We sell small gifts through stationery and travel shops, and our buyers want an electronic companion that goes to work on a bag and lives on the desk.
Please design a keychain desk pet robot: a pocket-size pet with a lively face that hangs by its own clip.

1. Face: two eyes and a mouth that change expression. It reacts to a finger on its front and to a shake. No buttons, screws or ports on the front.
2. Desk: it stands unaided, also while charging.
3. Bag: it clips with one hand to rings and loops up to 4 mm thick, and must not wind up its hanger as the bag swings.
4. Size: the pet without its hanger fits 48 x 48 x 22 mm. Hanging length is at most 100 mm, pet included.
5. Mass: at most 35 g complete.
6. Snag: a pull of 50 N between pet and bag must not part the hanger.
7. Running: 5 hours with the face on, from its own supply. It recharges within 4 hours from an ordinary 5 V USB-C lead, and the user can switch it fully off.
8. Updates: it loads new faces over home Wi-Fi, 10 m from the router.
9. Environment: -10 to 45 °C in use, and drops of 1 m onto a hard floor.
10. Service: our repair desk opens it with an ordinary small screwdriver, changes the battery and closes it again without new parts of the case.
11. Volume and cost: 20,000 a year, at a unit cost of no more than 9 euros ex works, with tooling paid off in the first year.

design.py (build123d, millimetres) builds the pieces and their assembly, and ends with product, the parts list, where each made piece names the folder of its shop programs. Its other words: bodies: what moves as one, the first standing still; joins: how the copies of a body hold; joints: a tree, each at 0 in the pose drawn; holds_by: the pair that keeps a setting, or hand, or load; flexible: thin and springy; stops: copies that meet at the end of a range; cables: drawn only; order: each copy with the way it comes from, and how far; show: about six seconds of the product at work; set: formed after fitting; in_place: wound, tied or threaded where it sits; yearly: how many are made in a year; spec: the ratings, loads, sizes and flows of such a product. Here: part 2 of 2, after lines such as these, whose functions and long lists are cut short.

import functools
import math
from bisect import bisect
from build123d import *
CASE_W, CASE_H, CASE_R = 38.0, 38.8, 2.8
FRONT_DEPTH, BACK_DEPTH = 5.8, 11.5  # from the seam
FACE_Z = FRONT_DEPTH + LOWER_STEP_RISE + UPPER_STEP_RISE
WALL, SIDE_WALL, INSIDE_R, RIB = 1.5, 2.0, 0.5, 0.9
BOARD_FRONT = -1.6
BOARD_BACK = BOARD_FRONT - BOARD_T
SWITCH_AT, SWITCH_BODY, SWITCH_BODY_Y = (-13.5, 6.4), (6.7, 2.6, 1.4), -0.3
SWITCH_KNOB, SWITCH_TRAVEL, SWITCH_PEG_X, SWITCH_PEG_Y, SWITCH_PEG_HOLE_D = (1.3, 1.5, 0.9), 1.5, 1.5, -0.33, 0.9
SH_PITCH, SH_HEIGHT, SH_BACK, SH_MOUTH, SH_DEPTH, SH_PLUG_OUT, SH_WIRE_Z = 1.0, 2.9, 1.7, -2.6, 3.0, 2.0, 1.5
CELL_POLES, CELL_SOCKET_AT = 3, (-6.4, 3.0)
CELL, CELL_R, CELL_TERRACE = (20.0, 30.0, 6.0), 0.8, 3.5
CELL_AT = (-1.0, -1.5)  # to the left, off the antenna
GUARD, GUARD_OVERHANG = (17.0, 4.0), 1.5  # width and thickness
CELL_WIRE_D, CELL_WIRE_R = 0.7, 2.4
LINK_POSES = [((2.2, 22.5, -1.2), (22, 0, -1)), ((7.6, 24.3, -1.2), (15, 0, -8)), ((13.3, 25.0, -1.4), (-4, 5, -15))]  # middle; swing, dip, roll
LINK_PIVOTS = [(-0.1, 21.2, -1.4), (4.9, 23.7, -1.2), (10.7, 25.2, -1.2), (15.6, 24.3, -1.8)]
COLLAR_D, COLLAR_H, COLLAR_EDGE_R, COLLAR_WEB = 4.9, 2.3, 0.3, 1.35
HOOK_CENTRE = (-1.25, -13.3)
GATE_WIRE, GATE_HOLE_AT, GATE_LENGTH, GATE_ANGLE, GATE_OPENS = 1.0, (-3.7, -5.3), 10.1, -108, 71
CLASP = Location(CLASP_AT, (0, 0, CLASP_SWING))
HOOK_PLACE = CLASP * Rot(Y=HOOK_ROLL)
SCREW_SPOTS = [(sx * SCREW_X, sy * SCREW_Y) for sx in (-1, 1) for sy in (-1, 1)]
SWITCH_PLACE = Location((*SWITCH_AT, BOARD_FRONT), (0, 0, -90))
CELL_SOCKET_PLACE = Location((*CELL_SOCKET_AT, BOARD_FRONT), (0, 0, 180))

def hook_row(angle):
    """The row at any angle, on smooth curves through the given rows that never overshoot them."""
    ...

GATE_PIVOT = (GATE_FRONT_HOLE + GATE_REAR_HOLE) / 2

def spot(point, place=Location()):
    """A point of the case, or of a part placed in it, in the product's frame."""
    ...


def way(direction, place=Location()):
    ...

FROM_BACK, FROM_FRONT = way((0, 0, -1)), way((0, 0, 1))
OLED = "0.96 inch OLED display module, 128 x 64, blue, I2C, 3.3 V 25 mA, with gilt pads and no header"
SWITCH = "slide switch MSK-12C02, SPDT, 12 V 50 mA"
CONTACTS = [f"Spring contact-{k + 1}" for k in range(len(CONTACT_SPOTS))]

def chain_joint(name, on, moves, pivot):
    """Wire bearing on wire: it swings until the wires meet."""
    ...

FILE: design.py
def cell_lead(pole, colour):
    """From the plug over the regulator, and round the board's top edge to the cell's protection board."""
    x, y, z = (CELL_SOCKET_PLACE * Pos((pole - (CELL_POLES - 1) / 2) * SH_PITCH, SH_MOUTH - SH_PLUG_OUT, SH_WIRE_Z)).position
    middle, guard = (BOARD_FRONT + BOARD_BACK) / 2, CELL_AT[1] + CELL[1] / 2 + GUARD_OVERHANG
    turn_y = CASE_H / 2 - SIDE_WALL - CELL_WIRE_D - CELL_WIRE_R
    stations = [((x, y, z), (0, 1, 0)), ((x, (y + turn_y) / 2, middle + CELL_WIRE_R + 0.3), (0, 1, 0)), ((x, turn_y, middle + CELL_WIRE_R + 0.1), (0, 1, -0.1)),
                ((x, turn_y + CELL_WIRE_R, middle), (0, 0, -1)), ((x, guard, middle - CELL_WIRE_R), (0, -1, -0.3))]
    return {"d": CELL_WIRE_D, "finish": f"{colour} plastic", "through": [["case", spot(point), way(direction)] for point, direction in stations]}


product = {
    "name": "Keychain desk pet robot",
    "yearly": 20000,
    "pieces": {
        "Front shell": {"folder": "front_shell", "material": "PC-ABS", "finish": "#26262a plastic"},
        "Back shell": {"folder": "back_shell", "material": "PC-ABS", "finish": "#26262a plastic"},
        "Case screw": {"bought": "TAPPING 1.6x8"},
        "Touch electrode": {"folder": "touch_electrode", "material": "copper", "finish": "copper"},
        "Window lens": {"folder": "window_lens", "material": "PC", "finish": "clear"},  # hard-coated sheet, with adhesive round its rim
        "Window gasket": {"folder": "window_gasket", "material": "foam", "finish": "black foam"},  # very soft urethane, 15 kPa as fitted
        "Display board": {"bought": OLED, "material": "FR4", "finish": "#1c3f94 plastic", "grams": 1.7},
        "Display panel": {"bought": OLED, "material": "glass", "finish": "#05070c plastic", "grams": 1.8},
        "Display pixels": {"bought": OLED, "finish": "#40f5ee plastic"},
        "Display screw": {"bought": "TAPPING 1.6x4"},
        "Main board": {"folder": "main_board", "material": "FR4", "finish": "green"},
        "USB socket": {"bought": "USB-C receptacle, 16 pins, TYPE-C-31-M-12 pattern with 0.6 stakes, 5 V 3 A", "finish": "nickel", "grams": 0.7},
        "Switch body": {"bought": SWITCH, "finish": "nickel", "grams": 0.1},
        "Switch knob": {"bought": SWITCH, "finish": "black plastic", "grams": 0.01},
        "Switch cap": {"folder": "switch_cap", "material": "PC-ABS", "finish": "#26262a plastic"},
        "Spring contact": {"bought": "SMD spring contact, gilt beryllium copper, 3 x 1.5 x 4.3 high, 1 N at 3.6, 1 A", "finish": "gold", "grams": 0.01, "flexible": True},
        "Cell socket": {"bought": "JST SH socket SM03B-SRSS-TB, 1 A", "finish": "#e8e0c8 plastic", "grams": 0.08},
        "Cell plug": {"bought": "JST SH plug SHR-03V-S, 1 A", "finish": "white plastic", "grams": 0.05},
        "Insulator": {"folder": "insulator", "material": "PET", "finish": "black plastic"},
        "Cell tape": {"folder": "cell_tape", "material": "PET", "finish": "white plastic"},
        "Cell": {"bought": "lithium polymer cell 602030, 3.7 V 0.3 Ah, with protection and thermistor", "finish": "aluminium", "grams": 6},
        "Cell pad": {"folder": "cell_pad", "material": "foam", "finish": "dark grey foam"},  # very soft urethane, 15 kPa as fitted
        "Anchor eye": {"folder": "anchor_eye", "material": "stainless spring steel 301", "finish": "nickel"},  # the wire comes nickel coated
        "Curb link": {"bought": "link of faceted curb chain, 1.3 wire, half-hard stainless steel, nickel plated", "material": "stainless steel 304", "finish": "nickel", "grams": 0.2},
        "Swivel eye": {"folder": "swivel_eye", "material": "zinc", "finish": "nickel", "set": True},  # Zamak 5, squeezed bare and then plated with its hook
        "Hook": {"folder": "hook", "material": "zinc", "finish": "nickel"},  # Zamak 5
        "Wire gate": {"folder": "wire_gate", "material": "stainless spring steel 301", "finish": "nickel", "flexible": True},  # the wire comes nickel coated
    },
    "bodies": {
        "case": ["Front shell-1"],
        "knob": ["Switch knob-1", "Switch cap-1"],
        "link 1": ["Curb link-1"], "link 2": ["Curb link-2"], "link 3": ["Curb link-3"],
        "swivel eye": ["Swivel eye-1"], "hook": ["Hook-1"], "gate": ["Wire gate-1"],
    },
    # The glue is the adhesive backing of the lens, foils and foams, and the plug's press is its friction lock
    "joins": [
        ["Touch electrode-1", "Front shell-1", "glue"], ["Window lens-1", "Front shell-1", "glue"], ["Window gasket-1", "Window lens-1", "glue"],
        *[[name, "Main board-1", "solder"] for name in ("USB socket-1", "Switch body-1", "Cell socket-1", *CONTACTS)],
        ["Cell plug-1", "Cell socket-1", "press"], ["Switch cap-1", "Switch knob-1", "press"],
        ["Insulator-1", "Main board-1", "glue"], ["Cell tape-1", "Insulator-1", "glue"], ["Cell-1", "Cell tape-1", "glue"],
        ["Cell pad-1", "Back shell-1", "glue"],
    ],
    "joints": [
        chain_joint("anchor", "case", "link 1", LINK_PIVOTS[0]),
        chain_joint("chain 1", "link 1", "link 2", LINK_PIVOTS[1]),
        chain_joint("chain 2", "link 2", "link 3", LINK_PIVOTS[2]),
        chain_joint("clasp", "link 3", "swivel eye", LINK_PIVOTS[3]),
        {"name": "swivel", "type": "hinge", "on": "swivel eye", "moves": "hook", "at": spot((0, COLLAR_H / 2, 0), CLASP), "axis": way((0, 1, 0), CLASP), "holds_by": "hand"},
        # The gate turns on two offset ends and is its own spring
        {"name": "gate", "type": "hinge", "on": "hook", "moves": "gate", "at": spot(GATE_PIVOT, HOOK_PLACE), "axis": way((0, 0, 1), HOOK_PLACE), "range": [0, GATE_OPENS]},
        {"name": "power", "type": "slide", "on": "case", "moves": "knob", "at": spot((0, -2, SWITCH_BODY[2] / 2), SWITCH_PLACE), "axis": way((1, 0, 0), SWITCH_PLACE),
         "range": [0, SWITCH_TRAVEL], "holds_by": ["Switch knob-1", "Switch body-1"]},
    ],
    "stops": [
        {"joint": "gate", "at": 0, "between": ["Wire gate-1", "Hook-1"]},
        {"joint": "gate", "at": GATE_OPENS, "between": ["Wire gate-1", "Hook-1"]},
        {"joint": "power", "at": 0, "between": ["Switch knob-1", "Switch body-1"]},
        {"joint": "power", "at": SWITCH_TRAVEL, "between": ["Switch knob-1", "Switch body-1"]},
    ],
    # VBUS, 5 V 0.5 A, from the USB socket: the charger (0.15 A into the cell) and, through a Schottky diode, VSYS.
    # VBAT, 3.0 to 4.2 V, 0.4 A at the radio's peak, from the cell by three leads (plus, thermistor, minus): VSYS, through a MOSFET.
    # +3V3, 0.6 A, from the regulator, which the slide switch enables: radio module, accelerometer, touch chip, and the display by four spring contacts.
    # The touch electrode reaches the touch chip by the fifth. There is no motor, brake, encoder or stop button.
    "cables": [cell_lead(pole, colour) for pole, colour in enumerate(("red", "white", "black"))],
    "order": [
        {"put": ["Front shell-1"]},
        {"put": ["Touch electrode-1"], "from": FROM_BACK, "travel": 15},
        {"put": ["Window lens-1"], "from": FROM_BACK, "travel": 15},
        {"put": ["Window gasket-1"], "from": FROM_BACK, "travel": 15},
        {"put": ["Display board-1", "Display panel-1", "Display pixels-1"], "from": FROM_BACK, "travel": 15},
        {"put": ["Display screw-1", "Display screw-2"], "from": FROM_BACK, "travel": 15},
        {"group": "electronics", "steps": [
            {"put": ["Main board-1"]},
            {"put": ["USB socket-1", "Cell socket-1", *CONTACTS], "from": FROM_FRONT, "travel": 8},
            {"put": ["Switch body-1", "Switch knob-1"], "from": FROM_FRONT, "travel": 8},
            {"put": ["Switch cap-1"], "from": way((-1, 0, 0)), "travel": 8},
            {"put": ["Insulator-1"], "from": FROM_BACK, "travel": 8},
            {"put": ["Cell tape-1"], "from": FROM_BACK, "travel": 8},
            # The cell is plugged in while it lies beside the board's top edge, and then laid on its tape in a jig
            {"put": ["Cell plug-1"], "path": [way((0, -SH_DEPTH - 0.2, 0), CELL_SOCKET_PLACE), way((0, 0, 8))]},
            {"put": ["Cell-1"], "from": FROM_BACK, "travel": 10},
        ]},
        {"put": ["@electronics"], "from": FROM_BACK, "travel": 20},
        {"put": ["Anchor eye-1"], "from": FROM_BACK, "travel": 15},
        {"group": "back", "steps": [{"put": ["Back shell-1"]}, {"put": ["Cell pad-1"], "from": FROM_FRONT, "travel": 15}]},
        {"put": ["@back"], "from": FROM_BACK, "travel": 20},
        {"put": [f"Case screw-{k + 1}" for k in range(len(SCREW_SPOTS))], "from": FROM_BACK, "travel": 16},
        {"group": "clasp", "steps": [
            {"put": ["Swivel eye-1"]},
            {"put": ["Hook-1"], "from": way((0, -1, 0), CLASP), "travel": 10},
            {"put": ["Wire gate-1"], "in_place": "opened"},  # sprung in, one end after the other
        ]},
        {"put": ["@clasp"], "from": way((1, 1, 0)), "travel": 25},
        # The chain comes as a cut length, of which only the two end links are opened; it is listed link by link
        *[{"put": [f"Curb link-{k + 1}"], "in_place": "opened"} for k in range(len(LINK_POSES))],
    ],
    "show": [
        {"move": {"power": SWITCH_TRAVEL}, "seconds": 0.3},
        {"move": {"power": 0}, "seconds": 0.3},
        {"light": True, "seconds": 0.6},
        {"move": {"anchor.turn": 55, "chain 1.turn": 15, "chain 2.turn": 15, "clasp.turn": 42}, "seconds": 1.4},
        {"move": {"swivel": 360}, "seconds": 1.4},
        {"move": {"gate": 45}, "seconds": 0.6},
        {"move": {"gate": 0}, "seconds": 0.4},
        {"move": {"anchor.turn": 0, "chain 1.turn": 0, "chain 2.turn": 0, "clasp.turn": 0}, "seconds": 1.4},
    ],
    "spec": {
        "grams": 27,
        "size": [None, FACE_Z + BACK_DEPTH, None],
        "volts": 3.7, "watts": 0.15, "run_hours": 5, "use": "handheld", "celsius": [-10, 45], "drop_mm": 1000,
        "loads": [{"on": "Hook-1", "newtons": 50, "way": way((0, -1, 0), CLASP), "at": spot((HOOK_CENTRE[0], HOOK_CENTRE[1] - hook_row(-90)[1], 0), CLASP)}],
    },
}
